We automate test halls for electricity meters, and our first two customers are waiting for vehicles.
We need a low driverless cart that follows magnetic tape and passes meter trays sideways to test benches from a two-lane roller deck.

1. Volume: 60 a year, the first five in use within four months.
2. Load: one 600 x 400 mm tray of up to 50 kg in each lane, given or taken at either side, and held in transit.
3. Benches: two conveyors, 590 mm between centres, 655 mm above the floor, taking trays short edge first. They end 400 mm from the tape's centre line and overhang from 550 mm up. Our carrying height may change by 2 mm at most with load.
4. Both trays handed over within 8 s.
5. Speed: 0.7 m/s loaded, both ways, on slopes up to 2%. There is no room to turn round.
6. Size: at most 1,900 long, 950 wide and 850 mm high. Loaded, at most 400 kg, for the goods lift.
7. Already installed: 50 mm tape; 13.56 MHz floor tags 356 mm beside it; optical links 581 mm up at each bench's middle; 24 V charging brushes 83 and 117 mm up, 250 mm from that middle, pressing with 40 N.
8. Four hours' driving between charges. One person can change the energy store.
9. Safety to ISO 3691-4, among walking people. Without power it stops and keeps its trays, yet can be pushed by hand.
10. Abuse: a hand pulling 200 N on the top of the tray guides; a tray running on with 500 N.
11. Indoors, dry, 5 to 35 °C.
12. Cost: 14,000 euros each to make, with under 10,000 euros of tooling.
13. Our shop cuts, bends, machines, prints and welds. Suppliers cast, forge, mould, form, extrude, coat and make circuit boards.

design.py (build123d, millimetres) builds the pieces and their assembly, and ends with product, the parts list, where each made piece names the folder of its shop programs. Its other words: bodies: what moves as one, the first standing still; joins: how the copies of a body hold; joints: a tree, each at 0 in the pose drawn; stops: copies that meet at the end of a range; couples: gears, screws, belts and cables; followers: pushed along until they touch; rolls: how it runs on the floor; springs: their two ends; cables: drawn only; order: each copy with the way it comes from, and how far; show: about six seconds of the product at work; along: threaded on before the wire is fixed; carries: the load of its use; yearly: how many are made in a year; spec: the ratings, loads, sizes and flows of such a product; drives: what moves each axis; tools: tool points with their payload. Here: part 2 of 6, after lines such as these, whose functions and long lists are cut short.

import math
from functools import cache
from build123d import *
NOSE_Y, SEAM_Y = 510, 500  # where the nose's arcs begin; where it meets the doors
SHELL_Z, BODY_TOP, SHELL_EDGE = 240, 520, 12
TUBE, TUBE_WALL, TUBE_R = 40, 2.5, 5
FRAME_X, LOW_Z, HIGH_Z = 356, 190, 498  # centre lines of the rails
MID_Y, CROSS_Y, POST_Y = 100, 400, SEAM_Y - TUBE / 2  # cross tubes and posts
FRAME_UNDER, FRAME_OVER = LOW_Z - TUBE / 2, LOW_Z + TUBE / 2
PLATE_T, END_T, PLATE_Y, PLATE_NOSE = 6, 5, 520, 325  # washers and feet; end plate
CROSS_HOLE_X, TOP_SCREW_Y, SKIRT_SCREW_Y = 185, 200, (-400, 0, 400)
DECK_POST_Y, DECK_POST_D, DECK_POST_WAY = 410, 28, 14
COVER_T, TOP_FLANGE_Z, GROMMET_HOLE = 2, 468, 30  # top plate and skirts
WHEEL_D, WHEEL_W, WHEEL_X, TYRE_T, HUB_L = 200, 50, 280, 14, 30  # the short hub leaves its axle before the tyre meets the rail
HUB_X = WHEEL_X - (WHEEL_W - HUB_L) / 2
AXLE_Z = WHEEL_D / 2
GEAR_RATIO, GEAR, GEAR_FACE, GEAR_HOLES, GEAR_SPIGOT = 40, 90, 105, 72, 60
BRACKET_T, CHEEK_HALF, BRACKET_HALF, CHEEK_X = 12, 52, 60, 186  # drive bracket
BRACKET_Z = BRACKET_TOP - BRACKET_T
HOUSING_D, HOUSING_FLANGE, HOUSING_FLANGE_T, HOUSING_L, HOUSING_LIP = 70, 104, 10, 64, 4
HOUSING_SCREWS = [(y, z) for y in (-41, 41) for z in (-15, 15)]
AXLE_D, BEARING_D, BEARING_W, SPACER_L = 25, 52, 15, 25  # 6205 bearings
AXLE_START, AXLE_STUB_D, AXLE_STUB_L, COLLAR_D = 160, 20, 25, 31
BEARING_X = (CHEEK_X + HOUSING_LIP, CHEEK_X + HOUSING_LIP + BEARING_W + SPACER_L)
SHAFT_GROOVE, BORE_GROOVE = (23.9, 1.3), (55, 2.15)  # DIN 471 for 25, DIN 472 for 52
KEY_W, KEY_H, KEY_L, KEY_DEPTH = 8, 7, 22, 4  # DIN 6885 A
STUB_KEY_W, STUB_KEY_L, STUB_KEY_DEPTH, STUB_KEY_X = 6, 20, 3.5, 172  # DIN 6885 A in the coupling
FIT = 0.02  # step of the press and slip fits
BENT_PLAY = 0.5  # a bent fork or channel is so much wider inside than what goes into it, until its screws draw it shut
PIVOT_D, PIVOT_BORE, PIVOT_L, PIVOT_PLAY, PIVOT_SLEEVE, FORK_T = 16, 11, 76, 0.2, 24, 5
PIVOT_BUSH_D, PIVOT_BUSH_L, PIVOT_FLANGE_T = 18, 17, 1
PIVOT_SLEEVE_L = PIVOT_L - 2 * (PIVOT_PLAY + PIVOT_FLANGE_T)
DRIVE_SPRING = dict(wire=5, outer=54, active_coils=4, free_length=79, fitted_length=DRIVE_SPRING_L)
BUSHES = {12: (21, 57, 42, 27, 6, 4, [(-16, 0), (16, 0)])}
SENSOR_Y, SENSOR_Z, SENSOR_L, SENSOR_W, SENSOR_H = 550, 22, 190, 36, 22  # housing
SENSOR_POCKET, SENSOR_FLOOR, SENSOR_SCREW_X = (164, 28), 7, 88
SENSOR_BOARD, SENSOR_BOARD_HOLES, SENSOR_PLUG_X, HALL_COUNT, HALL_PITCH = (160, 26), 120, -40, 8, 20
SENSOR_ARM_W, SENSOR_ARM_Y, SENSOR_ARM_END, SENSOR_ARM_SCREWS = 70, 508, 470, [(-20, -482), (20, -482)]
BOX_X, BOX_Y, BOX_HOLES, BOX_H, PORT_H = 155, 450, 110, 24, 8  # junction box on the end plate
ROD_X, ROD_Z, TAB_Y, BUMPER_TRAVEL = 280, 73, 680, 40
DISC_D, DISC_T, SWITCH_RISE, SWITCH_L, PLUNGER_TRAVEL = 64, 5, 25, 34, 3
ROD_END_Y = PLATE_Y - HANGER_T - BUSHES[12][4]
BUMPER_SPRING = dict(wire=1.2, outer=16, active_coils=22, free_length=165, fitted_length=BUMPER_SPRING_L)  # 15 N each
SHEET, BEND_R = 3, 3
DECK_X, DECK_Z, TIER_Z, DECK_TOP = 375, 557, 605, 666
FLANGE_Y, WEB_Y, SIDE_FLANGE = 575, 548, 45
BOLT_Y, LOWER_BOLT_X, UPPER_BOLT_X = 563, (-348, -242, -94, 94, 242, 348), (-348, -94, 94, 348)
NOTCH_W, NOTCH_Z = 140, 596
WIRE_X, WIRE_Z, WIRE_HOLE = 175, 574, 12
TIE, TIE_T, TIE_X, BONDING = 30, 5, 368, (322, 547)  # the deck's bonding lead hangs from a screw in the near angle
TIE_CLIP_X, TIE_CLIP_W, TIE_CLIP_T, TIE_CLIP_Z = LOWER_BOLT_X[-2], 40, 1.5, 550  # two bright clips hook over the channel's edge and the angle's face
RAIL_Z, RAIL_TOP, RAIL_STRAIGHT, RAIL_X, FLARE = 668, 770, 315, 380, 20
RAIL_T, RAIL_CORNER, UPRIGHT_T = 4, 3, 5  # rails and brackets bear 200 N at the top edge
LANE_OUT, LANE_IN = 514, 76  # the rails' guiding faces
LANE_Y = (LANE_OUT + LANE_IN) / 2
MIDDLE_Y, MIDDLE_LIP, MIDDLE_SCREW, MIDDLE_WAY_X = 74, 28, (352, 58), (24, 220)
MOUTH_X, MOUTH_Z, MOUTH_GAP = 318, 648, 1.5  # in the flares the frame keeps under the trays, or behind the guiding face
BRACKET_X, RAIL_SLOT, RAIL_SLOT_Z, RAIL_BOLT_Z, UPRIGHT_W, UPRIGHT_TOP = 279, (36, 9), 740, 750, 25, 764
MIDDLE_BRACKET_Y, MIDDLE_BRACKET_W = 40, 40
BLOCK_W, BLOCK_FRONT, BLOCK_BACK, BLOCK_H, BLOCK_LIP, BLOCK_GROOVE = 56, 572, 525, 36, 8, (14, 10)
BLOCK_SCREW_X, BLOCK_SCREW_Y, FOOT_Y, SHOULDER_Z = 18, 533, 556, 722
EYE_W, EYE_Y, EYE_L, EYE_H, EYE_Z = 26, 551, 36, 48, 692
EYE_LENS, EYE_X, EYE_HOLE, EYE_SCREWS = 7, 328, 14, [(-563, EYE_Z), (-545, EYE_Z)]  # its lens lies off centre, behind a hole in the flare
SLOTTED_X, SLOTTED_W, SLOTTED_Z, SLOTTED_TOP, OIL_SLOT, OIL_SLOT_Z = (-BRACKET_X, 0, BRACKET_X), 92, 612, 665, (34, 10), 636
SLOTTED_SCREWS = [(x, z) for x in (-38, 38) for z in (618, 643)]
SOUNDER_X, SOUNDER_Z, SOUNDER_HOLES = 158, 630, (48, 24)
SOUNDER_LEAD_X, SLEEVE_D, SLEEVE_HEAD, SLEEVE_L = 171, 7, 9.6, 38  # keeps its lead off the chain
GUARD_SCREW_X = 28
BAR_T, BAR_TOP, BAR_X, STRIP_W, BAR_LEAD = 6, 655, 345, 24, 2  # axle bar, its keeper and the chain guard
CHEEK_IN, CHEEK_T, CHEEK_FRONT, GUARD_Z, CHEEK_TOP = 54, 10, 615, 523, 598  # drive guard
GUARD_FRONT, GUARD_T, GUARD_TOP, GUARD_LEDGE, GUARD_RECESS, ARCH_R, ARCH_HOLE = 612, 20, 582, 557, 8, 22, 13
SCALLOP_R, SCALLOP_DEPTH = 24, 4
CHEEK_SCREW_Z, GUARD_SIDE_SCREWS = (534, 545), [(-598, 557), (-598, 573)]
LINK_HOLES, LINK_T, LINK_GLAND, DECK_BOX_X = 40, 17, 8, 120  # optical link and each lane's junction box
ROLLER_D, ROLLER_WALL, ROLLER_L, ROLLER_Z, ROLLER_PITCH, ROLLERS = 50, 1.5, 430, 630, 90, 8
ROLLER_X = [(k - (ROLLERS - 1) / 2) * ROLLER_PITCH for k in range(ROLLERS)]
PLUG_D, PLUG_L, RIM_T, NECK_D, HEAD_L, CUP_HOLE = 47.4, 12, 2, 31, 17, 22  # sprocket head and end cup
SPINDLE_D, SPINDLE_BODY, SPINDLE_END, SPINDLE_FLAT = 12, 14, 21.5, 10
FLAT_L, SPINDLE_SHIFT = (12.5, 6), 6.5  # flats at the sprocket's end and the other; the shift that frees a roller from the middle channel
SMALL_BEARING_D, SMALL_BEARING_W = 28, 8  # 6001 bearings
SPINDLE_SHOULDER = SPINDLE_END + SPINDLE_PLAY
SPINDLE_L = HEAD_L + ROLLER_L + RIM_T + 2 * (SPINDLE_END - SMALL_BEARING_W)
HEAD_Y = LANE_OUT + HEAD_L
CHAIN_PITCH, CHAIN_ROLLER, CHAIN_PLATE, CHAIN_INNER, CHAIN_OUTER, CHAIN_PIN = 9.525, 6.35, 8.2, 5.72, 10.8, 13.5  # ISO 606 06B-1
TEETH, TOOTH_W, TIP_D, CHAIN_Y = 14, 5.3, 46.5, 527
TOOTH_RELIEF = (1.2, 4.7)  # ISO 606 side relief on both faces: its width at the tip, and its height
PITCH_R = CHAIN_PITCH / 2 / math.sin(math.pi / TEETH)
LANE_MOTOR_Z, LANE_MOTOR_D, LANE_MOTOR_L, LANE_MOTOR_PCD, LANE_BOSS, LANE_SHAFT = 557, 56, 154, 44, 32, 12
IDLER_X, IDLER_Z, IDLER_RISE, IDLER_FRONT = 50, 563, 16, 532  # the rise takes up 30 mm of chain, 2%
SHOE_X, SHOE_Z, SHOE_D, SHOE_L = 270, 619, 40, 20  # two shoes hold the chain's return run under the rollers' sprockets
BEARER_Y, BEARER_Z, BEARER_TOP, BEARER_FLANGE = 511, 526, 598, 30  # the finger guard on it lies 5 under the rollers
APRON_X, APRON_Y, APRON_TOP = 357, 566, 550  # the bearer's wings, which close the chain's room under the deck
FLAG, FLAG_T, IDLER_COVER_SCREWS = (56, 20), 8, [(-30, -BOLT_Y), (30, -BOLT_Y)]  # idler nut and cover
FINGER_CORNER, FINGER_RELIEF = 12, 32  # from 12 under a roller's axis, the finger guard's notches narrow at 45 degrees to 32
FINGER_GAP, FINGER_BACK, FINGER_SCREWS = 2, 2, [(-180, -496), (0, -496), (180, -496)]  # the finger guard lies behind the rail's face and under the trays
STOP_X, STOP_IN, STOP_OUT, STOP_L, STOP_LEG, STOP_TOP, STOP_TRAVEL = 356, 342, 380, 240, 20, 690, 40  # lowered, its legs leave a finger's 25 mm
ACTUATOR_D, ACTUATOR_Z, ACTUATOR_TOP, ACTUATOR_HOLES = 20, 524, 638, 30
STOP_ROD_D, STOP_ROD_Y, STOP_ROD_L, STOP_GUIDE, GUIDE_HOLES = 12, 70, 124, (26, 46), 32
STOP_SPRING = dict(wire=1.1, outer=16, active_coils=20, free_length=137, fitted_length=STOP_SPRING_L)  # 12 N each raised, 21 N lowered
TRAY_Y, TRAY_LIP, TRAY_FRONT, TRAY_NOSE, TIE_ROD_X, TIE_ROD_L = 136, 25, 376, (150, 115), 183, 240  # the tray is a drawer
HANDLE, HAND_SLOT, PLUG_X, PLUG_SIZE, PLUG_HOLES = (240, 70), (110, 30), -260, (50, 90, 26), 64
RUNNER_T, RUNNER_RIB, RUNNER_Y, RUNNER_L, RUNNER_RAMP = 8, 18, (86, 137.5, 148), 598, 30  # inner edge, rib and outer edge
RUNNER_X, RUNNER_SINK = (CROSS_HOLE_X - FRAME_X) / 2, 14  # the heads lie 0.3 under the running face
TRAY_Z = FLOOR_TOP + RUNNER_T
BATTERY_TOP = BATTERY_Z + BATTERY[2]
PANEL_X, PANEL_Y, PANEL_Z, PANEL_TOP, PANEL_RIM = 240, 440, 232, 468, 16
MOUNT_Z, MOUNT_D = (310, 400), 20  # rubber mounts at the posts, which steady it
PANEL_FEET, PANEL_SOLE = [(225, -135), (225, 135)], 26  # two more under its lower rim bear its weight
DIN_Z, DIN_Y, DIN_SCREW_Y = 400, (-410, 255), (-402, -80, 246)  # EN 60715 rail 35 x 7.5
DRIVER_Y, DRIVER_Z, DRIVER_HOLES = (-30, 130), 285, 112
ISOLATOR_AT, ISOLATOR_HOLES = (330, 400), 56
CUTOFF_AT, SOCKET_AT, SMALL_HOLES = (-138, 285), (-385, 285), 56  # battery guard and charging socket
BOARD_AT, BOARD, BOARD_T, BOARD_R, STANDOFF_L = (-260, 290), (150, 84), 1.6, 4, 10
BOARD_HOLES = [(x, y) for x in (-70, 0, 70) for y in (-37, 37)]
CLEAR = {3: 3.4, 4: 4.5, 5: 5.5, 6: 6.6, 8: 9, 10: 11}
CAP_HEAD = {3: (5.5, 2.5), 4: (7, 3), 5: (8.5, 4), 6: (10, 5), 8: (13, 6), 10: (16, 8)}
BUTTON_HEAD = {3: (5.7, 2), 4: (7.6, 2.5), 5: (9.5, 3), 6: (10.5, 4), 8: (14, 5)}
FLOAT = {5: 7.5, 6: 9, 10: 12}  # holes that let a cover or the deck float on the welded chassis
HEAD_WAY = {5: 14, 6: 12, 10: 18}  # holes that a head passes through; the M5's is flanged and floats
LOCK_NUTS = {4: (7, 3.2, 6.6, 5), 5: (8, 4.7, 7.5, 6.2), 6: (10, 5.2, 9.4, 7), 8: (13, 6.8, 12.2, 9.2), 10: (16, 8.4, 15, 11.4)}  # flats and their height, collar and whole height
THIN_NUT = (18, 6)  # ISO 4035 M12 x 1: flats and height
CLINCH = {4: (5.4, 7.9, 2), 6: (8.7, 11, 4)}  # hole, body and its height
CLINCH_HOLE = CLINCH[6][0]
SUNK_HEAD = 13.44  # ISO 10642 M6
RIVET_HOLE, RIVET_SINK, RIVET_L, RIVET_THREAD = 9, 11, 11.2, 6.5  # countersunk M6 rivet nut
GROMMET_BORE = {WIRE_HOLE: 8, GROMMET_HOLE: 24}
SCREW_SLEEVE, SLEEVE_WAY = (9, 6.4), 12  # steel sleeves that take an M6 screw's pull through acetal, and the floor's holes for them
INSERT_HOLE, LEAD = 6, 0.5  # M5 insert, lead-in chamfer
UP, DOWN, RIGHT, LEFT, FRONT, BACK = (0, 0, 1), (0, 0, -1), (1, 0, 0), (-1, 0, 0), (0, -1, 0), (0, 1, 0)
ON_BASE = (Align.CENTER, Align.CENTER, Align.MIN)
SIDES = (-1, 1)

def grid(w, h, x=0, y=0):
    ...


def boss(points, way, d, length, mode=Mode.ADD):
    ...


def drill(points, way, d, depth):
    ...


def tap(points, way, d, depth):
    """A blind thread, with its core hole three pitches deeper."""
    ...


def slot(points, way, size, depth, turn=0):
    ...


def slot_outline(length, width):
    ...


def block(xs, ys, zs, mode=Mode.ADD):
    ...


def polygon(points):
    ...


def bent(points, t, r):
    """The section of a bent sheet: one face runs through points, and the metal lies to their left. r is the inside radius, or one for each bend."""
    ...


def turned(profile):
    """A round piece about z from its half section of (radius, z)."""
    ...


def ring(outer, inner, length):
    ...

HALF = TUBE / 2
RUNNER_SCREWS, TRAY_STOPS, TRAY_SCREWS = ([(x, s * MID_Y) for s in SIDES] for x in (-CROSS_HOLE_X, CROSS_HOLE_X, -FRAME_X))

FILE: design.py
def make_pivot_sleeve():  # welded through the arm's tube, then reamed for its bushes
    return ring(PIVOT_SLEEVE, PIVOT_BUSH_D, PIVOT_SLEEVE_L)


def make_pivot_pin():  # the screw clamps it between the fork's legs
    r, bore = PIVOT_D / 2, PIVOT_BORE / 2
    return turned([(bore, 0), (r - LEAD, 0), (r, LEAD), (r, PIVOT_L - LEAD), (r - LEAD, PIVOT_L), (bore, PIVOT_L)])


def make_drive_spring():
    return coil_spring(**DRIVE_SPRING)


def cheek_blank(seat, t=BRACKET_T):
    """A cheek of the drive bracket, flat, about the wheel's axis; its flange's face is milled and its seat is bored after welding."""
    with BuildPart() as cheek:
        block((-CHEEK_HALF, CHEEK_HALF), (-CHEEK_HALF, BRACKET_Z - AXLE_Z), (0, t))
        fillet(cheek.edges().filter_by(Axis.Z).group_by(Axis.Y)[0], 12)
        Hole(seat / 2)
        chamfer(cheek.edges().filter_by(GeomType.CIRCLE).filter_by(lambda e: e.is_closed).sort_by(Axis.Z)[-1], LEAD)
    return cheek.part


def make_motor_cheek():
    with BuildPart() as cheek:
        add(cheek_blank(GEAR_SPIGOT))
        drill([(x, y, 0) for x, y in grid(GEAR_HOLES, GEAR_HOLES)], UP, CLEAR[8], BRACKET_T)
    return cheek.part


def make_bearing_cheek():
    with BuildPart() as cheek:
        add(cheek_blank(HOUSING_D))
        drill([(x, y, 0) for x, y in HOUSING_SCREWS], UP, 8, BRACKET_T)
        drill([(x, y, 0) for x, y in grid(GEAR_HOLES, GEAR_HOLES)], UP, CLEAR[10], BRACKET_T)  # for the gearhead screws' key
    return cheek.part


def make_bearing_housing():
    pilot, r, seat, flange = HOUSING_D / 2 - FIT, HOUSING_D / 2, BEARING_D / 2, BRACKET_T + HOUSING_FLANGE_T
    with BuildPart() as housing:
        add(turned([(seat - 3, 0), (pilot - LEAD, 0), (pilot, LEAD), (pilot, BRACKET_T), (HOUSING_FLANGE / 2, BRACKET_T), (HOUSING_FLANGE / 2, flange),
                    (r, flange), (r, HOUSING_L - LEAD), (r - LEAD, HOUSING_L), (seat + LEAD, HOUSING_L), (seat, HOUSING_L - LEAD), (seat, HOUSING_LIP), (seat - 3, HOUSING_LIP)]))
        drill([(0, 0, BEARING_X[1] + BEARING_W - CHEEK_X)], UP, *BORE_GROOVE)
        drill([(x, y, BRACKET_T) for x, y in HOUSING_SCREWS], UP, CLEAR[8], HOUSING_FLANGE_T)
    return housing.part


def make_bearing_spacer():  # between the outer rings
    return ring(BEARING_D - 0.2, BEARING_D - 6, SPACER_L)


def make_inner_spacer():  # the inboard bearing is pressed home on it
    return ring(COLLAR_D, AXLE_D + 0.3, SPACER_L)


def make_drive_axle():  # z is the distance from the vehicle's middle
    stub, seat, hub = AXLE_STUB_D / 2 - FIT / 2, AXLE_D / 2 + FIT / 4, AXLE_D / 2 - FIT / 2
    step, collar, wheel, end = AXLE_START + AXLE_STUB_L, BEARING_X[1] + BEARING_W, HUB_X - HUB_L / 2, HUB_X + HUB_L / 2 - 1
    with BuildPart() as axle:
        add(turned([(0, AXLE_START), (stub - LEAD, AXLE_START), (stub, AXLE_START + LEAD), (stub, step), (seat - LEAD, step), (seat, step + LEAD), (seat, collar),
                    (COLLAR_D / 2, collar), (COLLAR_D / 2, wheel), (hub, wheel), (hub, end - LEAD), (hub - LEAD, end), (0, end)]))
        with Locations((0, 0, BEARING_X[0] - SHAFT_GROOVE[1])):
            add(ring(COLLAR_D, *SHAFT_GROOVE), mode=Mode.SUBTRACT)
        slot([(0, AXLE_D / 2, HUB_X)], FRONT, (KEY_L, KEY_W), KEY_DEPTH, 90)
        slot([(0, AXLE_STUB_D / 2, STUB_KEY_X)], FRONT, (STUB_KEY_L, STUB_KEY_W), STUB_KEY_DEPTH, 90)
        tap([(0, 0, end)], DOWN, 10, 20)
    return axle.part


def make_wheel_washer():
    return ring(40, CLEAR[10], PLATE_T)


# ---------------------------------------------------------------- tape sensors and bumper slides
def guide_rod(d, length, thread, both_ends=True):
    """Case-hardened, ground shafting, tapped in its soft core."""
    with BuildPart() as rod:
        Cylinder(d / 2, length, align=ON_BASE)
        chamfer(rod.edges().filter_by(GeomType.CIRCLE), LEAD)
        tap([(0, 0, 0)], UP, thread, 2.5 * thread)
        if both_ends:
            tap([(0, 0, length)], DOWN, thread, 2.5 * thread)
    return rod.part


def coil_spring(wire, outer, fitted_length, **rest):
    return ring(outer, outer - 2 * wire, fitted_length)


SENSOR_TOP = SENSOR_Z + SENSOR_H
SENSOR_SCREWS = grid(2 * SENSOR_SCREW_X, SENSOR_W / 2)


def make_sensor_bracket():  # its foot is the housing's lid
    with BuildPart() as bracket:
        with BuildSketch(Plane.YZ):
            add(bent([(-SENSOR_Y - SENSOR_W / 2, SENSOR_TOP), (SHEET - SENSOR_ARM_Y, SENSOR_TOP), (SHEET - SENSOR_ARM_Y, FRAME_OVER - SHEET), (-SENSOR_ARM_END, FRAME_OVER - SHEET)], SHEET, BEND_R))
        extrude(amount=SENSOR_ARM_W / 2, both=True)
        block((-SENSOR_L / 2, SENSOR_L / 2), (-SENSOR_Y - SENSOR_W / 2, -SENSOR_Y + SENSOR_W / 2), (SENSOR_TOP, SENSOR_TOP + SHEET))
        drill([(x, y, FRAME_OVER) for x, y in SENSOR_ARM_SCREWS], DOWN, CLEAR[5], SHEET)
        drill([(x, y - SENSOR_Y, SENSOR_TOP) for x, y in SENSOR_SCREWS], UP, CLEAR[4], SHEET)
        drill([(SENSOR_PLUG_X, -SENSOR_Y, SENSOR_TOP)], UP, WIRE_HOLE, SHEET)
    return bracket.part


def make_sensor_housing():
    with BuildPart() as housing:
        with BuildSketch():
            RectangleRounded(SENSOR_L, SENSOR_W, 4)
        extrude(amount=SENSOR_H)
        with BuildSketch(Plane.XY.offset(SENSOR_FLOOR)):
            RectangleRounded(*SENSOR_POCKET, 4.5)
        extrude(amount=SENSOR_H, mode=Mode.SUBTRACT)
        tap([(x, y, SENSOR_H) for x, y in SENSOR_SCREWS], DOWN, 4, 11)
        drill([(s * SENSOR_BOARD_HOLES / 2, 0, 0) for s in SIDES], UP, 3, SENSOR_FLOOR)
    return housing.part


def bare_board(size, holes):
    with BuildPart() as board:
        with BuildSketch():
            RectangleRounded(*size, BOARD_R)
        extrude(amount=BOARD_T)
        drill([(x, y, 0) for x, y in holes], UP, 3.2, BOARD_T)
    return board.part


def make_tape_sensor_board():
    return bare_board(SENSOR_BOARD, [(s * SENSOR_BOARD_HOLES / 2, 0) for s in SIDES])


def make_bumper_rod():
    return guide_rod(12, TAB_Y - ROD_END_Y, 6)


def make_bumper_spring():
    return coil_spring(**BUMPER_SPRING)


def make_switch_disc():
    return ring(DISC_D, CLEAR[6], DISC_T)


# ---------------------------------------------------------------- batteries and panel
PLUG_SCREWS = [(PLUG_X + s * PLUG_HOLES / 2, 0) for s in SIDES]
DRIVER_SCREWS = [(y + s * DRIVER_HOLES / 2, DRIVER_Z) for y in DRIVER_Y for s in SIDES]
ISOLATOR_SCREWS = grid(ISOLATOR_HOLES, ISOLATOR_HOLES, *ISOLATOR_AT)
DIN_SCREWS = [(y, DIN_Z) for y in DIN_SCREW_Y]
DEVICE_SCREWS = DRIVER_SCREWS + ISOLATOR_SCREWS + [(y + s * SMALL_HOLES / 2, z) for y, z in (CUTOFF_AT, SOCKET_AT) for s in SIDES]
BOARD_SCREWS = [(BOARD_AT[0] + y, BOARD_AT[1] + z) for y, z in BOARD_HOLES]
RUNNER_SECTION = [(MID_Y - RUNNER_Y[i], z) for i, z in ((2, 0), (0, 0), (0, RUNNER_T), (1, RUNNER_T), (1, RUNNER_RIB), (2, RUNNER_RIB))]


def make_battery_runner():  # a wear strip with a guiding rib and a ramp at each end; turned round for the other side
    with BuildPart() as runner:
        with BuildSketch(Plane.YZ):
            add(polygon(RUNNER_SECTION))
        extrude(amount=RUNNER_L / 2, both=True)
        with BuildSketch(Plane.XZ):
            Trapezoid(RUNNER_L, RUNNER_RIB, RUNNER_RAMP, align=(Align.CENTER, Align.MIN))
        extrude(amount=MID_Y, both=True, mode=Mode.INTERSECT)
        drill([(s * (CROSS_HOLE_X - RUNNER_X), 0, 0) for s in SIDES], UP, SCREW_SLEEVE[0] + 0.2, RUNNER_T)
        with Locations(*[(s * (CROSS_HOLE_X + RUNNER_X), 0, RUNNER_T) for s in SIDES]):
            CounterSinkHole(CLEAR[6] / 2, RUNNER_SINK / 2, counter_sink_angle=90)
    return runner.part


def make_battery_tray():  # slides out through the left door with both batteries clamped and wired; its tapered nose stops on two screw heads
    lips, flat, (nose, narrow), stop = 16 - TRAY_FRONT, TRAY_Y - 3 * COVER_T, TRAY_NOSE, CROSS_HOLE_X - CAP_HEAD[6][0] / 2 - 0.5
    half = [(nose, flat), (stop, narrow), (stop, TUBE), (TIE_ROD_X + 14, HALF)]
    with BuildPart() as tray:
        with BuildSketch(Plane.YZ.offset(lips)):
            add(bent([(-TRAY_Y, TRAY_Z + TRAY_LIP), (-TRAY_Y, TRAY_Z), (TRAY_Y, TRAY_Z), (TRAY_Y, TRAY_Z + TRAY_LIP)], COVER_T, COVER_T))
        extrude(amount=nose - lips, dir=RIGHT)
        with BuildSketch(Plane.XY.offset(TRAY_Z)):
            add(polygon(half + [(x, -y) for x, y in half[::-1]]))
        extrude(amount=COVER_T, dir=UP)
        with BuildSketch(Plane.XZ):
            add(bent([(-TRAY_FRONT, TRAY_Z + HANDLE[1]), (-TRAY_FRONT, TRAY_Z), (lips, TRAY_Z)], COVER_T, COVER_T))
        extrude(amount=HANDLE[0] / 2, both=True)
        fillet(tray.edges().filter_by(Axis.X).group_by(Axis.Z)[-1], 10)
        slot([(-TRAY_FRONT, 0, TRAY_Z + HANDLE[1] - HAND_SLOT[1])], RIGHT, HAND_SLOT, COVER_T)
        drill([(x, y, TRAY_Z) for x, y in TRAY_SCREWS], UP, CLEAR[8], COVER_T)
        drill([(s * TIE_ROD_X, 0, TRAY_Z) for s in SIDES], UP, CLINCH_HOLE, COVER_T)
        drill([(x, y, TRAY_Z) for x, y in PLUG_SCREWS], UP, CLINCH[4][0], COVER_T)
    return tray.part


def make_battery_clamp():
    with BuildPart() as clamp:
        with BuildSketch(Plane.YZ):
            add(bent([(-HALF, BATTERY_TOP + HALF), (-HALF, BATTERY_TOP), (HALF, BATTERY_TOP), (HALF, BATTERY_TOP + HALF)], COVER_T, COVER_T))
        extrude(amount=TIE_ROD_X + 12, both=True)
        drill([(s * TIE_ROD_X, 0, BATTERY_TOP) for s in SIDES], UP, CLEAR[6], COVER_T)
    return clamp.part


def make_control_panel():
    back, tip = PANEL_X - COVER_T, FRAME_X + PANEL_RIM
    with BuildPart() as panel:
        with BuildSketch(Plane.XZ):
            add(bent([(back - PANEL_SOLE, PANEL_Z), (PANEL_X, PANEL_Z), (PANEL_X, PANEL_TOP), (back - PANEL_RIM, PANEL_TOP)], COVER_T, COVER_T))
        extrude(amount=PANEL_Y - PANEL_RIM, both=True)
        with BuildSketch(Plane.XY.offset(MOUNT_Z[0] - MOUNT_D)):
            add(bent([(tip, PANEL_Y), (back, PANEL_Y), (back, -PANEL_Y), (tip, -PANEL_Y)], COVER_T, COVER_T))
        extrude(amount=MOUNT_Z[1] - MOUNT_Z[0] + 2 * MOUNT_D, dir=UP)
        for s in SIDES:
            drill([(FRAME_X, s * PANEL_Y, z) for z in MOUNT_Z], (0, -s, 0), CLEAR[6], COVER_T)
        drill([(x, y, PANEL_Z) for x, y in PANEL_FEET], UP, CLEAR[6], COVER_T)
        drill([(PANEL_X, y, z) for y, z in DEVICE_SCREWS + DIN_SCREWS], LEFT, CLINCH[4][0], COVER_T)
        drill([(PANEL_X, y, z) for y, z in BOARD_SCREWS], LEFT, 4.2, COVER_T)  # M3 clinch standoffs
    return panel.part


def make_output_board():
    return bare_board(BOARD, BOARD_HOLES)


# ---------------------------------------------------------------- deck
WEB_IN = WEB_Y - SHEET
SPINDLE_SLOT = (SPINDLE_D + 0.6, SPINDLE_FLAT + 0.3)
PLATE_SCREWS = [(x + dx, z) for x in SLOTTED_X for dx, z in SLOTTED_SCREWS]
SOUNDER_SCREWS = grid(*SOUNDER_HOLES, SOUNDER_X, SOUNDER_Z)
BLOCK_SCREWS = [(s * BRACKET_X + i * BLOCK_SCREW_X, -BLOCK_SCREW_Y) for s in SIDES for i in SIDES]
GUARD_SCREWS = [(s * GUARD_SCREW_X, -BLOCK_SCREW_Y) for s in SIDES]
CHEEK_SCREWS = [(s * (CHEEK_IN + CHEEK_T / 2), z) for s in SIDES for z in CHEEK_SCREW_Z]
LANE_MOTOR_SCREWS = [(LANE_MOTOR_PCD / 2 * math.cos(t), LANE_MOTOR_PCD / 2 * math.sin(t)) for t in (math.radians(45 + 90 * k) for k in range(4))]
MIDDLE_SCREWS = grid(*(2 * v for v in MIDDLE_SCREW))
MIDDLE_BRACKET_SCREWS = grid(2 * BRACKET_X, 2 * MIDDLE_BRACKET_Y)
DECK_BOX_SCREWS = [(DECK_BOX_X + s * BOX_HOLES / 2, 0) for s in SIDES]
LINK_Z = (DECK_Z + TIER_Z) / 2

END_COVER_X, END_COVER_TOP = ROLLER_X[-1] + ROLLER_D / 2 + 1.5 * SHEET, DECK_TOP - SHEET - BAR_T - 0.5
BAR_SPLIT = ROLLER_Z + SPINDLE_SLOT[0] / 2
SHOES = [(s * SHOE_X, SHOE_Z) for s in SIDES]
MIDDLE_WAYS = [(s * x, 0) for s in SIDES for x in MIDDLE_WAY_X]


def behind_flare(x):
    """Just behind the outer rail's guiding face, where it flares."""
    return -LANE_OUT - (x - RAIL_STRAIGHT) * math.tan(math.radians(FLARE)) - MOUTH_GAP


def clear_mouths(z, height):
    """Cuts back what would stand in a tray's way at both mouths of the lane."""
    for s in SIDES:
        wedge = polygon([(s * RAIL_STRAIGHT, behind_flare(RAIL_STRAIGHT)), (s * RAIL_X, behind_flare(RAIL_X)), (s * RAIL_X, behind_flare(RAIL_STRAIGHT))])
        extrude(Plane.XY.offset(z) * wedge, amount=height, dir=UP, mode=Mode.SUBTRACT)


def spindle_slots(y, depth):
    """Slots that take the flats of the roller axles."""
    for x in ROLLER_X:
        block((x - SPINDLE_SLOT[1] / 2, x + SPINDLE_SLOT[1] / 2), (y, y + depth), (ROLLER_Z - SPINDLE_SLOT[0] / 2, ROLLER_Z + SPINDLE_SLOT[0] / 2), Mode.SUBTRACT)


def make_deck_post():
    with BuildPart() as post:
        Cylinder(DECK_POST_D / 2, DECK_Z - BODY_TOP, align=ON_BASE)
        chamfer(post.edges().filter_by(GeomType.CIRCLE), LEAD)
        Hole(10 / 2)
    return post.part


def make_end_channel():
    with BuildPart() as channel:
        with BuildSketch(Plane.YZ):
            add(bent([(-FLANGE_Y, DECK_Z), (-WEB_IN, DECK_Z), (-WEB_IN, TIER_Z), (-FLANGE_Y, TIER_Z)], SHEET, BEND_R))
        extrude(amount=DECK_X, both=True)
        block((-NOTCH_W / 2, NOTCH_W / 2), (-FLANGE_Y, -WEB_IN), (DECK_Z, NOTCH_Z), Mode.SUBTRACT)  # way to the chain idlers
        drill([(x, -BOLT_Y, DECK_Z) for x in LOWER_BOLT_X], UP, CLEAR[5], SHEET)
        drill([(x, -BOLT_Y, TIER_Z) for x in LOWER_BOLT_X], DOWN, CLINCH_HOLE, SHEET)  # clinch nuts, and the key's way to the screws below
        drill([(s * WIRE_X, -WEB_Y, WIRE_Z) for s in SIDES], BACK, WIRE_HOLE, SHEET)
    return channel.part


def make_side_channel():
    lanes = (-LANE_Y, LANE_Y)
    rods = [y + s * STOP_ROD_Y for y in lanes for s in SIDES]
    with BuildPart() as channel:
        with BuildSketch(Plane.XZ):
            add(bent([(DECK_X - SIDE_FLANGE, DECK_Z), (DECK_X, DECK_Z), (DECK_X, TIER_Z), (DECK_X - SIDE_FLANGE, TIER_Z)], SHEET, BEND_R))
        extrude(amount=WEB_IN, both=True)
        drill([(STOP_X, y, DECK_Z) for y in lanes], UP, ACTUATOR_D + 0.4, TIER_Z - DECK_Z)
        drill([(STOP_X, y, DECK_Z) for y in rods], UP, STOP_ROD_D + 0.8, TIER_Z - DECK_Z)
        drill([(STOP_X, y + s * GUIDE_HOLES / 2, DECK_Z) for y in rods for s in SIDES], UP, CLEAR[5], TIER_Z - DECK_Z)
        drill([(STOP_X, y + s * ACTUATOR_HOLES / 2, TIER_Z) for y in lanes for s in SIDES], DOWN, 3, SHEET)
        drill([(FRAME_X, s * DECK_POST_Y, DECK_Z) for s in SIDES], UP, FLOAT[10], SHEET)
        drill([(FRAME_X, s * DECK_POST_Y, TIER_Z) for s in SIDES], DOWN, HEAD_WAY[10], SHEET)
        drill([(MIDDLE_SCREW[0], s * MIDDLE_SCREW[1], TIER_Z) for s in SIDES], DOWN, CLINCH_HOLE, SHEET)
        drill([(DECK_X, s * LINK_HOLES / 2, LINK_Z) for s in SIDES], LEFT, 3, SHEET)
        drill([(DECK_X, 0, LINK_Z)], LEFT, WIRE_HOLE, SHEET)
    return channel.part


def make_motor_bearer():
    top, end, low, inner = BEARER_TOP, DECK_X - SHEET, DECK_Z + 2 * SHEET + 1, DECK_X - SIDE_FLANGE - 2
    with BuildPart() as bearer:
        with BuildSketch(Plane.YZ):
            add(bent([(BEARER_FLANGE - BEARER_Y, top), (-BEARER_Y, top), (-BEARER_Y, low)], SHEET, BEND_R))
        extrude(amount=inner, both=True)
        with BuildSketch(Plane.XZ.offset(BEARER_Y)):
            half = [(inner, APRON_TOP), (inner, low), (end, low), (end, top - 3 * SHEET)]
            add(polygon(half + [(-x, z) for x, z in half[::-1]]))
        extrude(amount=SHEET, dir=BACK)
        with BuildSketch(Plane.XY.offset(BEARER_Z)):
            add(bent([(-APRON_X, -APRON_Y), (-APRON_X, -BEARER_Y), (APRON_X, -BEARER_Y), (APRON_X, -APRON_Y)], SHEET, BEND_R))
        extrude(amount=APRON_TOP - BEARER_Z, dir=UP)
        drill([(s * WIRE_X, -BEARER_Y, WIRE_Z) for s in SIDES], BACK, WIRE_HOLE, SHEET)
        drill([(0, -BEARER_Y, LANE_MOTOR_Z)], BACK, LANE_BOSS + 0.2, SHEET)
        drill([(x, -BEARER_Y, LANE_MOTOR_Z + z) for x, z in LANE_MOTOR_SCREWS], BACK, CLEAR[5], SHEET)
        slot([(s * IDLER_X, -BEARER_Y, IDLER_Z + IDLER_RISE / 2 - 1) for s in SIDES], BACK, (IDLER_RISE + 2 + CLEAR[8], CLEAR[8]), SHEET, 90)  # the idlers rise to tension the chain
        drill([(x, y, top) for x, y in FINGER_SCREWS], DOWN, 3, SHEET)
    return bearer.part


def make_idler_nut():  # its flag keeps it from turning, so that one key sets the chain
    with BuildPart() as nut:
        with BuildSketch():
            with Locations(((FLAG[1] - FLAG[0]) / 2, 0)):
                SlotOverall(*FLAG)
        extrude(amount=FLAG_T)
        drill([(0, 0, 0)], UP, 8, FLAG_T)
    return nut.part


def make_idler_cover():  # shuts the notch in the end channel
    with BuildPart() as cover:
        with BuildSketch(Plane.YZ):
            add(bent([(SHEET - FLANGE_Y, DECK_Z), (COVER_T - WEB_Y, DECK_Z), (COVER_T - WEB_Y, NOTCH_Z - 1)], COVER_T, COVER_T))
        extrude(amount=NOTCH_W / 2 - 1, both=True)
        drill([(x, y, DECK_Z) for x, y in IDLER_COVER_SCREWS], UP, CLEAR[4], COVER_T)
        for s in SIDES:  # for the idlers' key, once the guard's front is off
            block((s * IDLER_X - 5, s * IDLER_X + 5), (-WEB_Y - 3 * COVER_T, COVER_T - WEB_Y), (DECK_Z, IDLER_Z + IDLER_RISE + 5), Mode.SUBTRACT)
    return cover.part


def make_chain_end_cover():  # stands on the side channel beside the last sprocket; it steps down where a tray may pass over it
    back, step = BAR_T - WEB_IN + 0.5, behind_flare(END_COVER_X + SHEET / 2)
    with BuildPart() as cover:
        with BuildSketch(Plane.YZ):
            add(polygon([(back, TIER_Z), (-LANE_OUT, TIER_Z), (-LANE_OUT, MOUTH_Z), (step, MOUTH_Z), (step, END_COVER_TOP), (back, END_COVER_TOP)]))
        extrude(amount=SHEET / 2, both=True)
    return cover.part


def make_chain_shoe():
    return ring(SHOE_D, SCREW_SLEEVE[0] + 0.2, SHOE_L)


def make_finger_guard():  # a comb between the rollers, which shuts the chain off from the lane, but not yet from a thin finger beside a roller
    foot, back, half = BEARER_TOP, -LANE_OUT - FINGER_BACK - COVER_T, ROLLER_D / 2 + FINGER_GAP
    narrow, corner = FINGER_RELIEF / 2, ROLLER_Z - FINGER_CORNER
    notch = [(narrow, foot), (narrow, corner - (half - narrow)), (half, corner), (half, DECK_TOP)]
    with BuildPart() as guard:
        with BuildSketch(Plane.YZ):
            add(bent([(back, ROLLER_Z + ROLLER_D / 2 - FINGER_BACK), (back, foot), (BEARER_FLANGE - BEARER_Y, foot)], COVER_T, COVER_T))
        extrude(amount=ROLLER_X[-1] - FINGER_RELIEF / 2, both=True)
        with BuildSketch(Plane.XZ.offset(-back)):
            with Locations([(x, 0) for x in ROLLER_X]):
                add(polygon(notch + [(-x, z) for x, z in notch[::-1]]))
        extrude(amount=3 * COVER_T, dir=BACK, mode=Mode.SUBTRACT)
        drill([(x, y, foot) for x, y in FINGER_SCREWS], UP, CLEAR[3], COVER_T)
        drill([(SOUNDER_LEAD_X, back, SOUNDER_Z)], BACK, SLEEVE_D + 1, COVER_T)
        drill([(x, back, z) for x, z in SHOES], BACK, HEAD_WAY[6], COVER_T)
    return guard.part


def make_tie_angle():
    with BuildPart() as angle:
        with BuildSketch(Plane.YZ):
            add(polygon([(0, 0), (0, -TIE), (TIE_T, -TIE), (TIE_T, -TIE_T), (TIE, -TIE_T), (TIE, 0)]))
        extrude(amount=TIE_X, both=True)
        drill([(x, FLANGE_Y - BOLT_Y, 0) for x in LOWER_BOLT_X], DOWN, 5, TIE_T)
        drill([(x, FLANGE_Y + y, 0) for x, y in IDLER_COVER_SCREWS], DOWN, 4, TIE_T)
        drill([(x, 0, z - DECK_Z) for x, z in CHEEK_SCREWS], BACK, CLEAR[5], TIE_T)
        drill([(BONDING[0], 0, BONDING[1] - DECK_Z)], BACK, 5, TIE_T)
    return angle.part


def make_tie_clip():
    face, top = -FLANGE_Y - 2 * TIE_CLIP_T, DECK_Z + SHEET + TIE_CLIP_T
    with BuildPart() as clip:
        with BuildSketch(Plane.YZ):
            add(bent([(-WEB_Y - 2 * BEND_R, top), (face, top), (face, TIE_CLIP_Z)], TIE_CLIP_T, TIE_CLIP_T))
        extrude(amount=TIE_CLIP_W / 2, both=True)
        drill([(0, -BOLT_Y, top)], DOWN, CLEAR[5], TIE_CLIP_T)
    return clip.part


def make_guard_cheek():
    with BuildPart() as cheek:
        block((-CHEEK_T / 2, CHEEK_T / 2), (-CHEEK_FRONT, -FLANGE_Y), (GUARD_Z, CHEEK_TOP))
        fillet(cheek.edges().filter_by(Axis.X), 2)
        tap([(0, -FLANGE_Y, z) for z in CHEEK_SCREW_Z], FRONT, 5, 13)
        drill([(-CHEEK_T / 2, y, z) for y, z in GUARD_SIDE_SCREWS], RIGHT, CLEAR[4], CHEEK_T)
    return cheek.part


def make_guard_front():  # lies on its back: y is the height above its lower edge
    high = GUARD_TOP - GUARD_Z
    with BuildPart() as guard:
        with BuildSketch():
            Rectangle(2 * CHEEK_IN, high, align=(Align.CENTER, Align.MIN))
            with Locations((0, high + SCALLOP_R - SCALLOP_DEPTH)):
                Circle(SCALLOP_R, mode=Mode.SUBTRACT)
            Circle(ARCH_HOLE, mode=Mode.SUBTRACT)
        extrude(amount=GUARD_T)
        with BuildSketch(Plane.XY.offset(GUARD_T)):
            Rectangle(2 * CHEEK_IN, GUARD_LEDGE - GUARD_Z, align=(Align.CENTER, Align.MIN))
            Circle(ARCH_R, mode=Mode.SUBTRACT)
        extrude(amount=-GUARD_RECESS, mode=Mode.SUBTRACT)
        for s in SIDES:
            tap([(s * CHEEK_IN, z - GUARD_Z, GUARD_T - GUARD_FRONT - y) for y, z in GUARD_SIDE_SCREWS], (-s, 0, 0), 4, 12)
    return guard.part


def make_roller_channel():  # its top flange covers the chain
    with BuildPart() as channel:
        with BuildSketch(Plane.YZ):
            add(bent([(-FLANGE_Y, TIER_Z), (-WEB_IN, TIER_Z), (-WEB_IN, DECK_TOP - SHEET), (-LANE_OUT - SHEET, DECK_TOP - SHEET)], SHEET, BEND_R))
        extrude(amount=DECK_X, both=True)
        clear_mouths(DECK_TOP - SHEET, SHEET)
        drill([(x, -BOLT_Y, TIER_Z) for x in UPPER_BOLT_X], UP, CLEAR[6], SHEET)
        drill([(x, -WEB_Y, z) for x, z in PLATE_SCREWS], BACK, CLEAR[5], SHEET)
        drill([(x, -WEB_Y, z) for x, z in SOUNDER_SCREWS], BACK, CLEAR[3], SHEET)
        drill([(SOUNDER_LEAD_X, -WEB_Y, SOUNDER_Z)], BACK, SLEEVE_HEAD + 0.4, SHEET)
        slot([(x, -WEB_Y, OIL_SLOT_Z) for x in SLOTTED_X], BACK, OIL_SLOT, SHEET, 90)
        drill([(x, y, DECK_TOP) for x, y in BLOCK_SCREWS], DOWN, CLEAR[6], SHEET)
        drill([(x, y, DECK_TOP) for x, y in GUARD_SCREWS], DOWN, CLEAR[5], SHEET)
    return channel.part


def make_axle_bar():  # part of the deck frame; the rollers drop into its notches one by one
    mouth = SPINDLE_SLOT[1] / 2 + BAR_LEAD
    with BuildPart() as bar:
        block((-BAR_X, BAR_X), (-WEB_IN, BAR_T - WEB_IN), (TIER_Z, BAR_SPLIT))
        spindle_slots(-WEB_IN, BAR_T)
        with BuildSketch(Plane.XZ.offset(WEB_IN)):
            for x in ROLLER_X:
                add(polygon([(x, BAR_SPLIT - mouth), (x + mouth, BAR_SPLIT), (x - mouth, BAR_SPLIT)]))
            with Locations((SOUNDER_LEAD_X, BAR_SPLIT)):
                SlotCenterToCenter(2 * (BAR_SPLIT - SOUNDER_Z), SLEEVE_D + 0.4, 90)
        extrude(amount=BAR_T, dir=BACK, mode=Mode.SUBTRACT)
        for d, places in ((5, PLATE_SCREWS), (3, SOUNDER_SCREWS), (6, SHOES)):
            drill([(x, -WEB_IN, z) for x, z in places if z < ROLLER_Z], BACK, d, BAR_T)
    return bar.part


def make_axle_keeper():  # comes with the roller channel and shuts the notches
    with BuildPart() as keeper:
        block((-BAR_X, BAR_X), (-WEB_IN, BAR_T - WEB_IN), (BAR_SPLIT + 0.2, BAR_TOP))
        fillet(keeper.edges().filter_by(Axis.Y), 3)
        for d, places in ((5, PLATE_SCREWS), (3, SOUNDER_SCREWS)):
            drill([(x, -WEB_IN, z) for x, z in places if z > ROLLER_Z], BACK, d, BAR_T)
    return keeper.part


def make_chain_guard():  # keeps the chain in mesh, and takes the rail blocks' screws
    under = DECK_TOP - SHEET
    with BuildPart() as guard:
        block((-BAR_X, BAR_X), (-LANE_OUT - SHEET - STRIP_W, -LANE_OUT - SHEET), (under - BAR_T, under))
        clear_mouths(under - BAR_T, BAR_T)
        fillet(guard.edges().filter_by(Axis.Z), 3)
        drill([(x, y, under) for x, y in BLOCK_SCREWS], DOWN, 6, BAR_T)
        drill([(x, y, under) for x, y in GUARD_SCREWS], DOWN, 5, BAR_T)
    return guard.part


def make_slotted_plate():
    with BuildPart() as plate:
        block((-SLOTTED_W / 2, SLOTTED_W / 2), (-SHEET, 0), (SLOTTED_Z, SLOTTED_TOP))
        fillet(plate.edges().filter_by(Axis.Y), 2)
        slot([(0, 0, OIL_SLOT_Z)], FRONT, OIL_SLOT, SHEET, 90)
        drill([(x, 0, z) for x, z in SLOTTED_SCREWS], FRONT, CLEAR[5], SHEET)
    return plate.part


def make_middle_channel():
    half = [(MIDDLE_Y - MIDDLE_LIP, TIER_Z), (MIDDLE_Y, TIER_Z), (MIDDLE_Y, DECK_TOP)]
    with BuildPart() as channel:
        with BuildSketch(Plane.YZ):
            add(bent(half + [(-y, z) for y, z in half[::-1]], SHEET, BEND_R))
        extrude(amount=DECK_X, both=True)
        spindle_slots(-MIDDLE_Y, 2 * MIDDLE_Y)
        drill([(x, y, TIER_Z) for x, y in MIDDLE_SCREWS], UP, CLEAR[6], SHEET)
        for s in SIDES:
            block((s * MOUTH_X, s * DECK_X), (-MIDDLE_Y, MIDDLE_Y), (MOUTH_Z, DECK_TOP), Mode.SUBTRACT)
        drill([(x, y, DECK_TOP) for x, y in MIDDLE_WAYS], DOWN, GROMMET_HOLE, SHEET)
        drill([(x, y, DECK_TOP) for x, y in MIDDLE_BRACKET_SCREWS], DOWN, CLINCH_HOLE, SHEET)
        drill([(s * x, y, DECK_TOP) for x, y in DECK_BOX_SCREWS for s in SIDES], DOWN, CLEAR[4], SHEET)
    return channel.part


def make_inner_rail():  # its guiding face lies at y = 0 and looks toward +y
    flare = math.radians(FLARE)
    back = -(RAIL_X - RAIL_STRAIGHT) * math.tan(flare)
    with BuildPart() as rail:
        with BuildSketch(Plane.XY.offset(RAIL_Z)):
            add(bent([(RAIL_X, back), (RAIL_STRAIGHT, 0), (-RAIL_STRAIGHT, 0), (-RAIL_X, back)], RAIL_T, RAIL_T))
        extrude(amount=RAIL_TOP - RAIL_Z, dir=UP)
        fillet([e for e in rail.edges() if abs(e.length - RAIL_T) < 0.01 and abs(e.center().X) > RAIL_X - RAIL_T], RAIL_CORNER)
        slot([(s * BRACKET_X, 0, RAIL_SLOT_Z) for s in SIDES], FRONT, RAIL_SLOT, RAIL_T, 90)
    return rail.part


def make_guide_rail():  # the outer rail
    flare = math.radians(FLARE)
    with BuildPart() as rail:
        add(make_inner_rail())
        for s in SIDES:
            drill([(s * EYE_X, (RAIL_STRAIGHT - EYE_X) * math.tan(flare), EYE_Z)], (-s * math.sin(flare), -math.cos(flare), 0), EYE_HOLE, 2 * RAIL_T)
    return rail.part


def make_rail_block():  # origin under its screws, on the roller channel
    front, back = BLOCK_SCREW_Y - BLOCK_FRONT, BLOCK_SCREW_Y - BLOCK_BACK
    with BuildPart() as piece:
        block((-BLOCK_W / 2, BLOCK_W / 2), (front, back), (0, BLOCK_H))
        block((-BLOCK_W / 2, BLOCK_W / 2), (front, BLOCK_SCREW_Y - WEB_Y - SHEET - 0.2), (-BLOCK_LIP, 0))
        block((-BLOCK_GROOVE[0] / 2, BLOCK_GROOVE[0] / 2), (front, back), (BLOCK_H - BLOCK_GROOVE[1], BLOCK_H), Mode.SUBTRACT)
        drill([(s * BLOCK_SCREW_X, 0, 0) for s in SIDES], UP, CLEAR[6], BLOCK_H)
        for s in SIDES:
            tap([(s * BLOCK_W / 2, y + BLOCK_SCREW_Y, z - DECK_TOP) for y, z in EYE_SCREWS], (-s, 0, 0), 3, 10)
    return piece.part


def make_rail_bracket():
    foot, face = DECK_TOP + BLOCK_H, -LANE_OUT - RAIL_T
    with BuildPart() as bracket:
        with BuildSketch(Plane.YZ):
            add(bent([(-FOOT_Y, foot), (face, foot), (face, SHOULDER_Z)], UPRIGHT_T, UPRIGHT_T))
        extrude(amount=BLOCK_W / 2, both=True)
        block((-UPRIGHT_W / 2, UPRIGHT_W / 2), (face - UPRIGHT_T, face), (SHOULDER_Z, UPRIGHT_TOP))
        drill([(s * BLOCK_SCREW_X, -BLOCK_SCREW_Y, foot) for s in SIDES], UP, CLEAR[6], UPRIGHT_T)
        slot([(0, face, RAIL_SLOT_Z)], FRONT, RAIL_SLOT, UPRIGHT_T, 90)
    return bracket.part


def make_middle_bracket():  # holds both inner rails
    face = LANE_IN - RAIL_T
    with BuildPart() as bracket:
        with BuildSketch(Plane.YZ):
            add(bent([(-face, UPRIGHT_TOP), (-face, DECK_TOP), (face, DECK_TOP), (face, UPRIGHT_TOP)], UPRIGHT_T, UPRIGHT_T))
        extrude(amount=MIDDLE_BRACKET_W / 2, both=True)
        drill([(0, s * MIDDLE_BRACKET_Y, DECK_TOP) for s in SIDES], UP, CLEAR[6], UPRIGHT_T)
        slot([(0, -face, RAIL_SLOT_Z)], BACK, RAIL_SLOT, 2 * face, 90)
    return bracket.part


def make_load_stop():
    with BuildPart() as stop:
        with BuildSketch(Plane.XZ):
            add(bent([(STOP_OUT, STOP_TOP - STOP_LEG), (STOP_OUT, STOP_TOP), (STOP_IN, STOP_TOP), (STOP_IN, STOP_TOP - STOP_LEG)], SHEET, BEND_R))
        extrude(amount=STOP_L / 2, both=True)
        drill([(STOP_X, s * STOP_ROD_Y, STOP_TOP) for s in SIDES], DOWN, CLEAR[5], SHEET)
        drill([(STOP_X, 0, STOP_TOP)], DOWN, CLEAR[4], SHEET)
    return stop.part


def make_stop_rod():
    return guide_rod(STOP_ROD_D, STOP_ROD_L, 5, both_ends=False)


def make_stop_guide():  # bolted between the side channel's flanges, which take a tray's knock as a couple
    high = TIER_Z - DECK_Z - 2 * SHEET - BENT_PLAY
    with BuildPart() as guide:
        with BuildSketch():
            RectangleRounded(*STOP_GUIDE, 2)
        extrude(amount=high)
        drill([(0, 0, 0)], UP, STOP_ROD_D + 0.2, high)
        drill([(0, s * GUIDE_HOLES / 2, 0) for s in SIDES], UP, CLEAR[5], high)
    return guide.part


def make_stop_spring():
    return coil_spring(**STOP_SPRING)


# ---------------------------------------------------------------- rollers, along z from the sprocket's end
PLUG_R = PLUG_D / 2 + 2 * FIT
TEETH_Z = HEAD_Y - CHAIN_Y


def sprocket_outline():
    """ISO 606 teeth, with a gap on the x axis."""
    seat, flank = 0.505 * CHAIN_ROLLER + 0.1, 0.12 * CHAIN_ROLLER * (TEETH + 2)
    half = math.radians(70 - 45 / TEETH)
    way = Vector(-math.cos(half), math.sin(half))
    end, centre = Vector(PITCH_R, 0) + way * seat, Vector(PITCH_R, 0) + way * (seat + flank)
    far = centre.length
    turn = math.atan2(centre.Y, centre.X) - math.acos((far ** 2 + (TIP_D / 2) ** 2 - flank ** 2) / (far * TIP_D))
    tip = Vector(math.cos(turn), math.sin(turn)) * TIP_D / 2
    step = 360 / TEETH
    with BuildSketch() as outline:
        with BuildLine():
            for k in range(TEETH):
                a, b, c, d, e = (p.rotate(Axis.Z, k * step) for p in (Vector(tip.X, -tip.Y), Vector(end.X, -end.Y), Vector(PITCH_R - seat, 0), end, tip))
                RadiusArc(a, b, -flank)
                ThreePointArc(b, c, d)
                RadiusArc(d, e, -flank)
                RadiusArc(e, a.rotate(Axis.Z, step), -TIP_D / 2)
        make_face()
    return outline.sketch


@cache
def toothed_disc():
    """The teeth about z = 0, tapered toward their tips so that they find the chain."""
    (wide, high), tip = TOOTH_RELIEF, TIP_D / 2
    with BuildPart() as disc:
        extrude(sprocket_outline(), amount=TOOTH_W / 2, both=True)
        for s in SIDES:
            add(turned([(tip - high, s * TOOTH_W / 2), (tip + high, s * TOOTH_W / 2), (tip + high, s * (TOOTH_W / 2 - 2 * wide))]), mode=Mode.SUBTRACT)
    return disc.part


def plug_profile(rim, tight):
    """From the rim, round the plug that is pressed into the tube, to the bearing's seat, which is tight by so much; the rim ends at z = rim."""
    seat, end = (SMALL_BEARING_D - tight) / 2, rim + PLUG_L
    return [(ROLLER_D / 2, rim - RIM_T), (ROLLER_D / 2, rim), (PLUG_R, rim), (PLUG_R, end - 1), (PLUG_R - LEAD, end), (CUP_HOLE / 2, end),
            (CUP_HOLE / 2, SMALL_BEARING_W), (seat, SMALL_BEARING_W), (seat, LEAD), (seat + LEAD, 0)]


def make_sprocket_head():
    with BuildPart() as head:
        with Locations((0, 0, TEETH_Z)):
            add(toothed_disc())
        Hole(NECK_D / 2 - 1)
        add(turned([(NECK_D / 2, 0), (NECK_D / 2, HEAD_L - RIM_T), *plug_profile(HEAD_L, 3 * FIT / 4)]))  # the seat is N7
    return head.part


def make_end_cup():
    return turned(plug_profile(RIM_T, FIT / 2))  # the seat is M7, and the tube's grip closes it further


def make_roller_tube():
    seat, bore = PLUG_D / 2, ROLLER_D / 2 - ROLLER_WALL
    half = [(ROLLER_D / 2, 0), (seat + LEAD / 2, 0), (seat, LEAD), (seat, PLUG_L + 1), (bore, PLUG_L + 2)]
    return turned(half + [(r, ROLLER_L - z) for r, z in half[::-1]])


def make_roller_axle():
    r, body = SPINDLE_D / 2 - FIT / 2, SPINDLE_BODY / 2
    half = [(0, 0), (r - LEAD, 0), (r, LEAD), (r, SPINDLE_SHOULDER), (body, SPINDLE_SHOULDER)]
    with BuildPart() as axle:
        add(turned(half + [(x, SPINDLE_L - z) for x, z in half[::-1]]))
        for s in SIDES:
            for zs in ((0, FLAT_L[0]), (SPINDLE_L - FLAT_L[1], SPINDLE_L)):
                block((s * SPINDLE_FLAT / 2, s * SPINDLE_D), (-r, r), zs, Mode.SUBTRACT)
    return axle.part


# ---------------------------------------------------------------- standard parts
def socket(top, across, depth):
    extrude(Plane.XY.offset(top) * hexagon(across), amount=-depth, mode=Mode.SUBTRACT)


def hexagon(across):
    with BuildSketch() as outline:
        RegularPolygon(across / 2, 6, major_radius=False)
    return outline.face()


@cache
def make_cap_screw(d, length):
    with BuildPart() as screw:
        boss([(0, 0, 0)], UP, CAP_HEAD[d][0], d)
        boss([(0, 0, 0)], DOWN, d, length)
        socket(d, CAP_HEAD[d][1], d / 2)
    return screw.part


@cache
def make_button_screw(d, length, flange=0):
    r, high = BUTTON_HEAD[d][0] / 2, 0.55 * d
    with BuildPart() as screw:
        with BuildSketch(Plane.XZ):
            with BuildLine():
                Polyline((0.38 * d, high), (0, high), (0, -length), (d / 2, -length), (d / 2, 0), (r, 0), (r, 0.1 * d))
                RadiusArc((r, 0.1 * d), (0.38 * d, high), -r)
            make_face()
        revolve(axis=Axis.Z)
        if flange:
            boss([(0, 0, 0)], UP, flange, 1.2)
        socket(high, BUTTON_HEAD[d][1], 0.35 * d)
    return screw.part


def make_sunk_screw(length):
    cone = (SUNK_HEAD - 6) / 2
    with BuildPart() as screw:
        add(turned([(0, 0), (SUNK_HEAD / 2, 0), (3, -cone), (3, -length), (0, -length)]))
        socket(0, 4, 2.6)
    return screw.part


@cache
def make_lock_nut(d):
    flats, body, collar, high = LOCK_NUTS[d]
    with BuildPart() as nut:
        extrude(hexagon(flats), amount=body)
        add(turned([(0, body), (collar / 2, body), (0.43 * collar, high), (0, high)]))
        Hole(d / 2)
    return nut.part


def make_thin_nut():
    with BuildPart() as nut:
        extrude(hexagon(THIN_NUT[0]), amount=THIN_NUT[1])
        Hole(12 / 2)
    return nut.part


def make_clinch_nut(d=6):
    hole, body, high = CLINCH[d]
    return turned([(d / 2, -0.9), (hole / 2, -0.9), (hole / 2, 0), (body / 2, 0), (body / 2, high), (d / 2, high)])


def make_rivet_nut():  # at its set length, without the collar that folds out behind the wall
    r, neck = RIVET_HOLE / 2, RIVET_THREAD - RIVET_L
    return turned([(3.6, 0), (RIVET_SINK / 2, 0), (r, r - RIVET_SINK / 2), (r, LEAD - RIVET_L), (r - LEAD, -RIVET_L), (3, -RIVET_L), (3, neck), (3.6, neck)])


def make_cable_clip(width, depth):  # a self-adhesive base with a strap; drawn shut, without its catch
    with BuildPart() as clip:
        block((-width / 2 - 3, width / 2 + 3), (-12, 12), (0, 2))
        with BuildSketch(Plane.XZ):
            with Locations((0, depth / 2 + 2)):
                RectangleRounded(width + 4, depth + 4, 3)
                RectangleRounded(width, depth, 1, mode=Mode.SUBTRACT)
        extrude(amount=5, both=True)
    return clip.part


def make_lead_sleeve():  # its head is caught between the sounder and the axle bar
    return turned([(2, 0), (SLEEVE_HEAD / 2, 0), (SLEEVE_HEAD / 2, SHEET), (SLEEVE_D / 2, SHEET), (SLEEVE_D / 2, SLEEVE_L), (2, SLEEVE_L)])


def make_insert():
    return turned([(2.5, 0), (INSERT_HOLE / 2, 0), (INSERT_HOLE / 2, -8), (2.5, -8)])


def make_pin(d, length):
    with BuildPart() as pin:
        Cylinder(d / 2, length, align=ON_BASE)
        chamfer(pin.edges().filter_by(GeomType.CIRCLE), LEAD)
    return pin.part


def make_set_screw(d, length):
    with BuildPart() as screw:
        boss([(0, 0, 0)], DOWN, d, length)
        socket(0, d / 2, d / 2)
    return screw.part


def make_circlip(outer, inner, t):
    with BuildPart() as clip:
        add(ring(outer, inner, t))
        block((0, outer), (-2, 2), (0, t), Mode.SUBTRACT)
    return clip.part


def make_key(length, width, height):
    with BuildPart() as key:
        extrude(slot_outline(length, width), amount=height)
    return key.part


@cache
def make_ball_bush(d):
    """The flange seats on z = 0 and lies above it; the sleeve passes down through the plate."""
    outer, length, long, wide, t, screw, holes = BUSHES[d]
    with BuildPart() as bush:
        with BuildSketch():
            Circle(long / 2)
            Rectangle(long, wide, mode=Mode.INTERSECT)
        extrude(amount=t)
        boss([(0, 0, 0)], DOWN, outer, length - t)
        Hole(d / 2 + FIT)
        drill([(x, y, t) for x, y in holes], DOWN, CLEAR[screw], t)
        drill([(x, y, t) for x, y in holes], DOWN, CAP_HEAD[screw][0] + 0.6, screw + 0.2)
    return bush.part


def make_grommet(hole, t):
    """A push-in grommet: a head, a groove for the sheet and a tapered barb."""
    r, bore, barb = hole / 2, GROMMET_BORE[hole] / 2, hole / 16
    return turned([(bore, 2), (r + 2, 2), (r + 2, 0), (r, 0), (r, -t), (r + barb, -t), (r - barb, -t - 2), (bore, -t - 2)])

def make_rubber_mount():
    with BuildPart() as mount:
        boss([(0, 0, 0)], UP, MOUNT_D, SEAM_Y - TUBE - PANEL_Y)
        boss([(0, 0, 0)], DOWN, 6, 18)
        drill([(0, 0, SEAM_Y - TUBE - PANEL_Y)], DOWN, 6, 9)
    return mount.part


def make_pivot_bush():
    r, bore, flange = PIVOT_BUSH_D / 2 + FIT, PIVOT_D / 2 + 2 * FIT, PIVOT_SLEEVE / 2
    end = PIVOT_FLANGE_T - PIVOT_BUSH_L
    return turned([(bore, PIVOT_FLANGE_T), (flange, PIVOT_FLANGE_T), (flange, 0), (r, 0), (r, end + LEAD), (r - LEAD, end), (bore, end)])
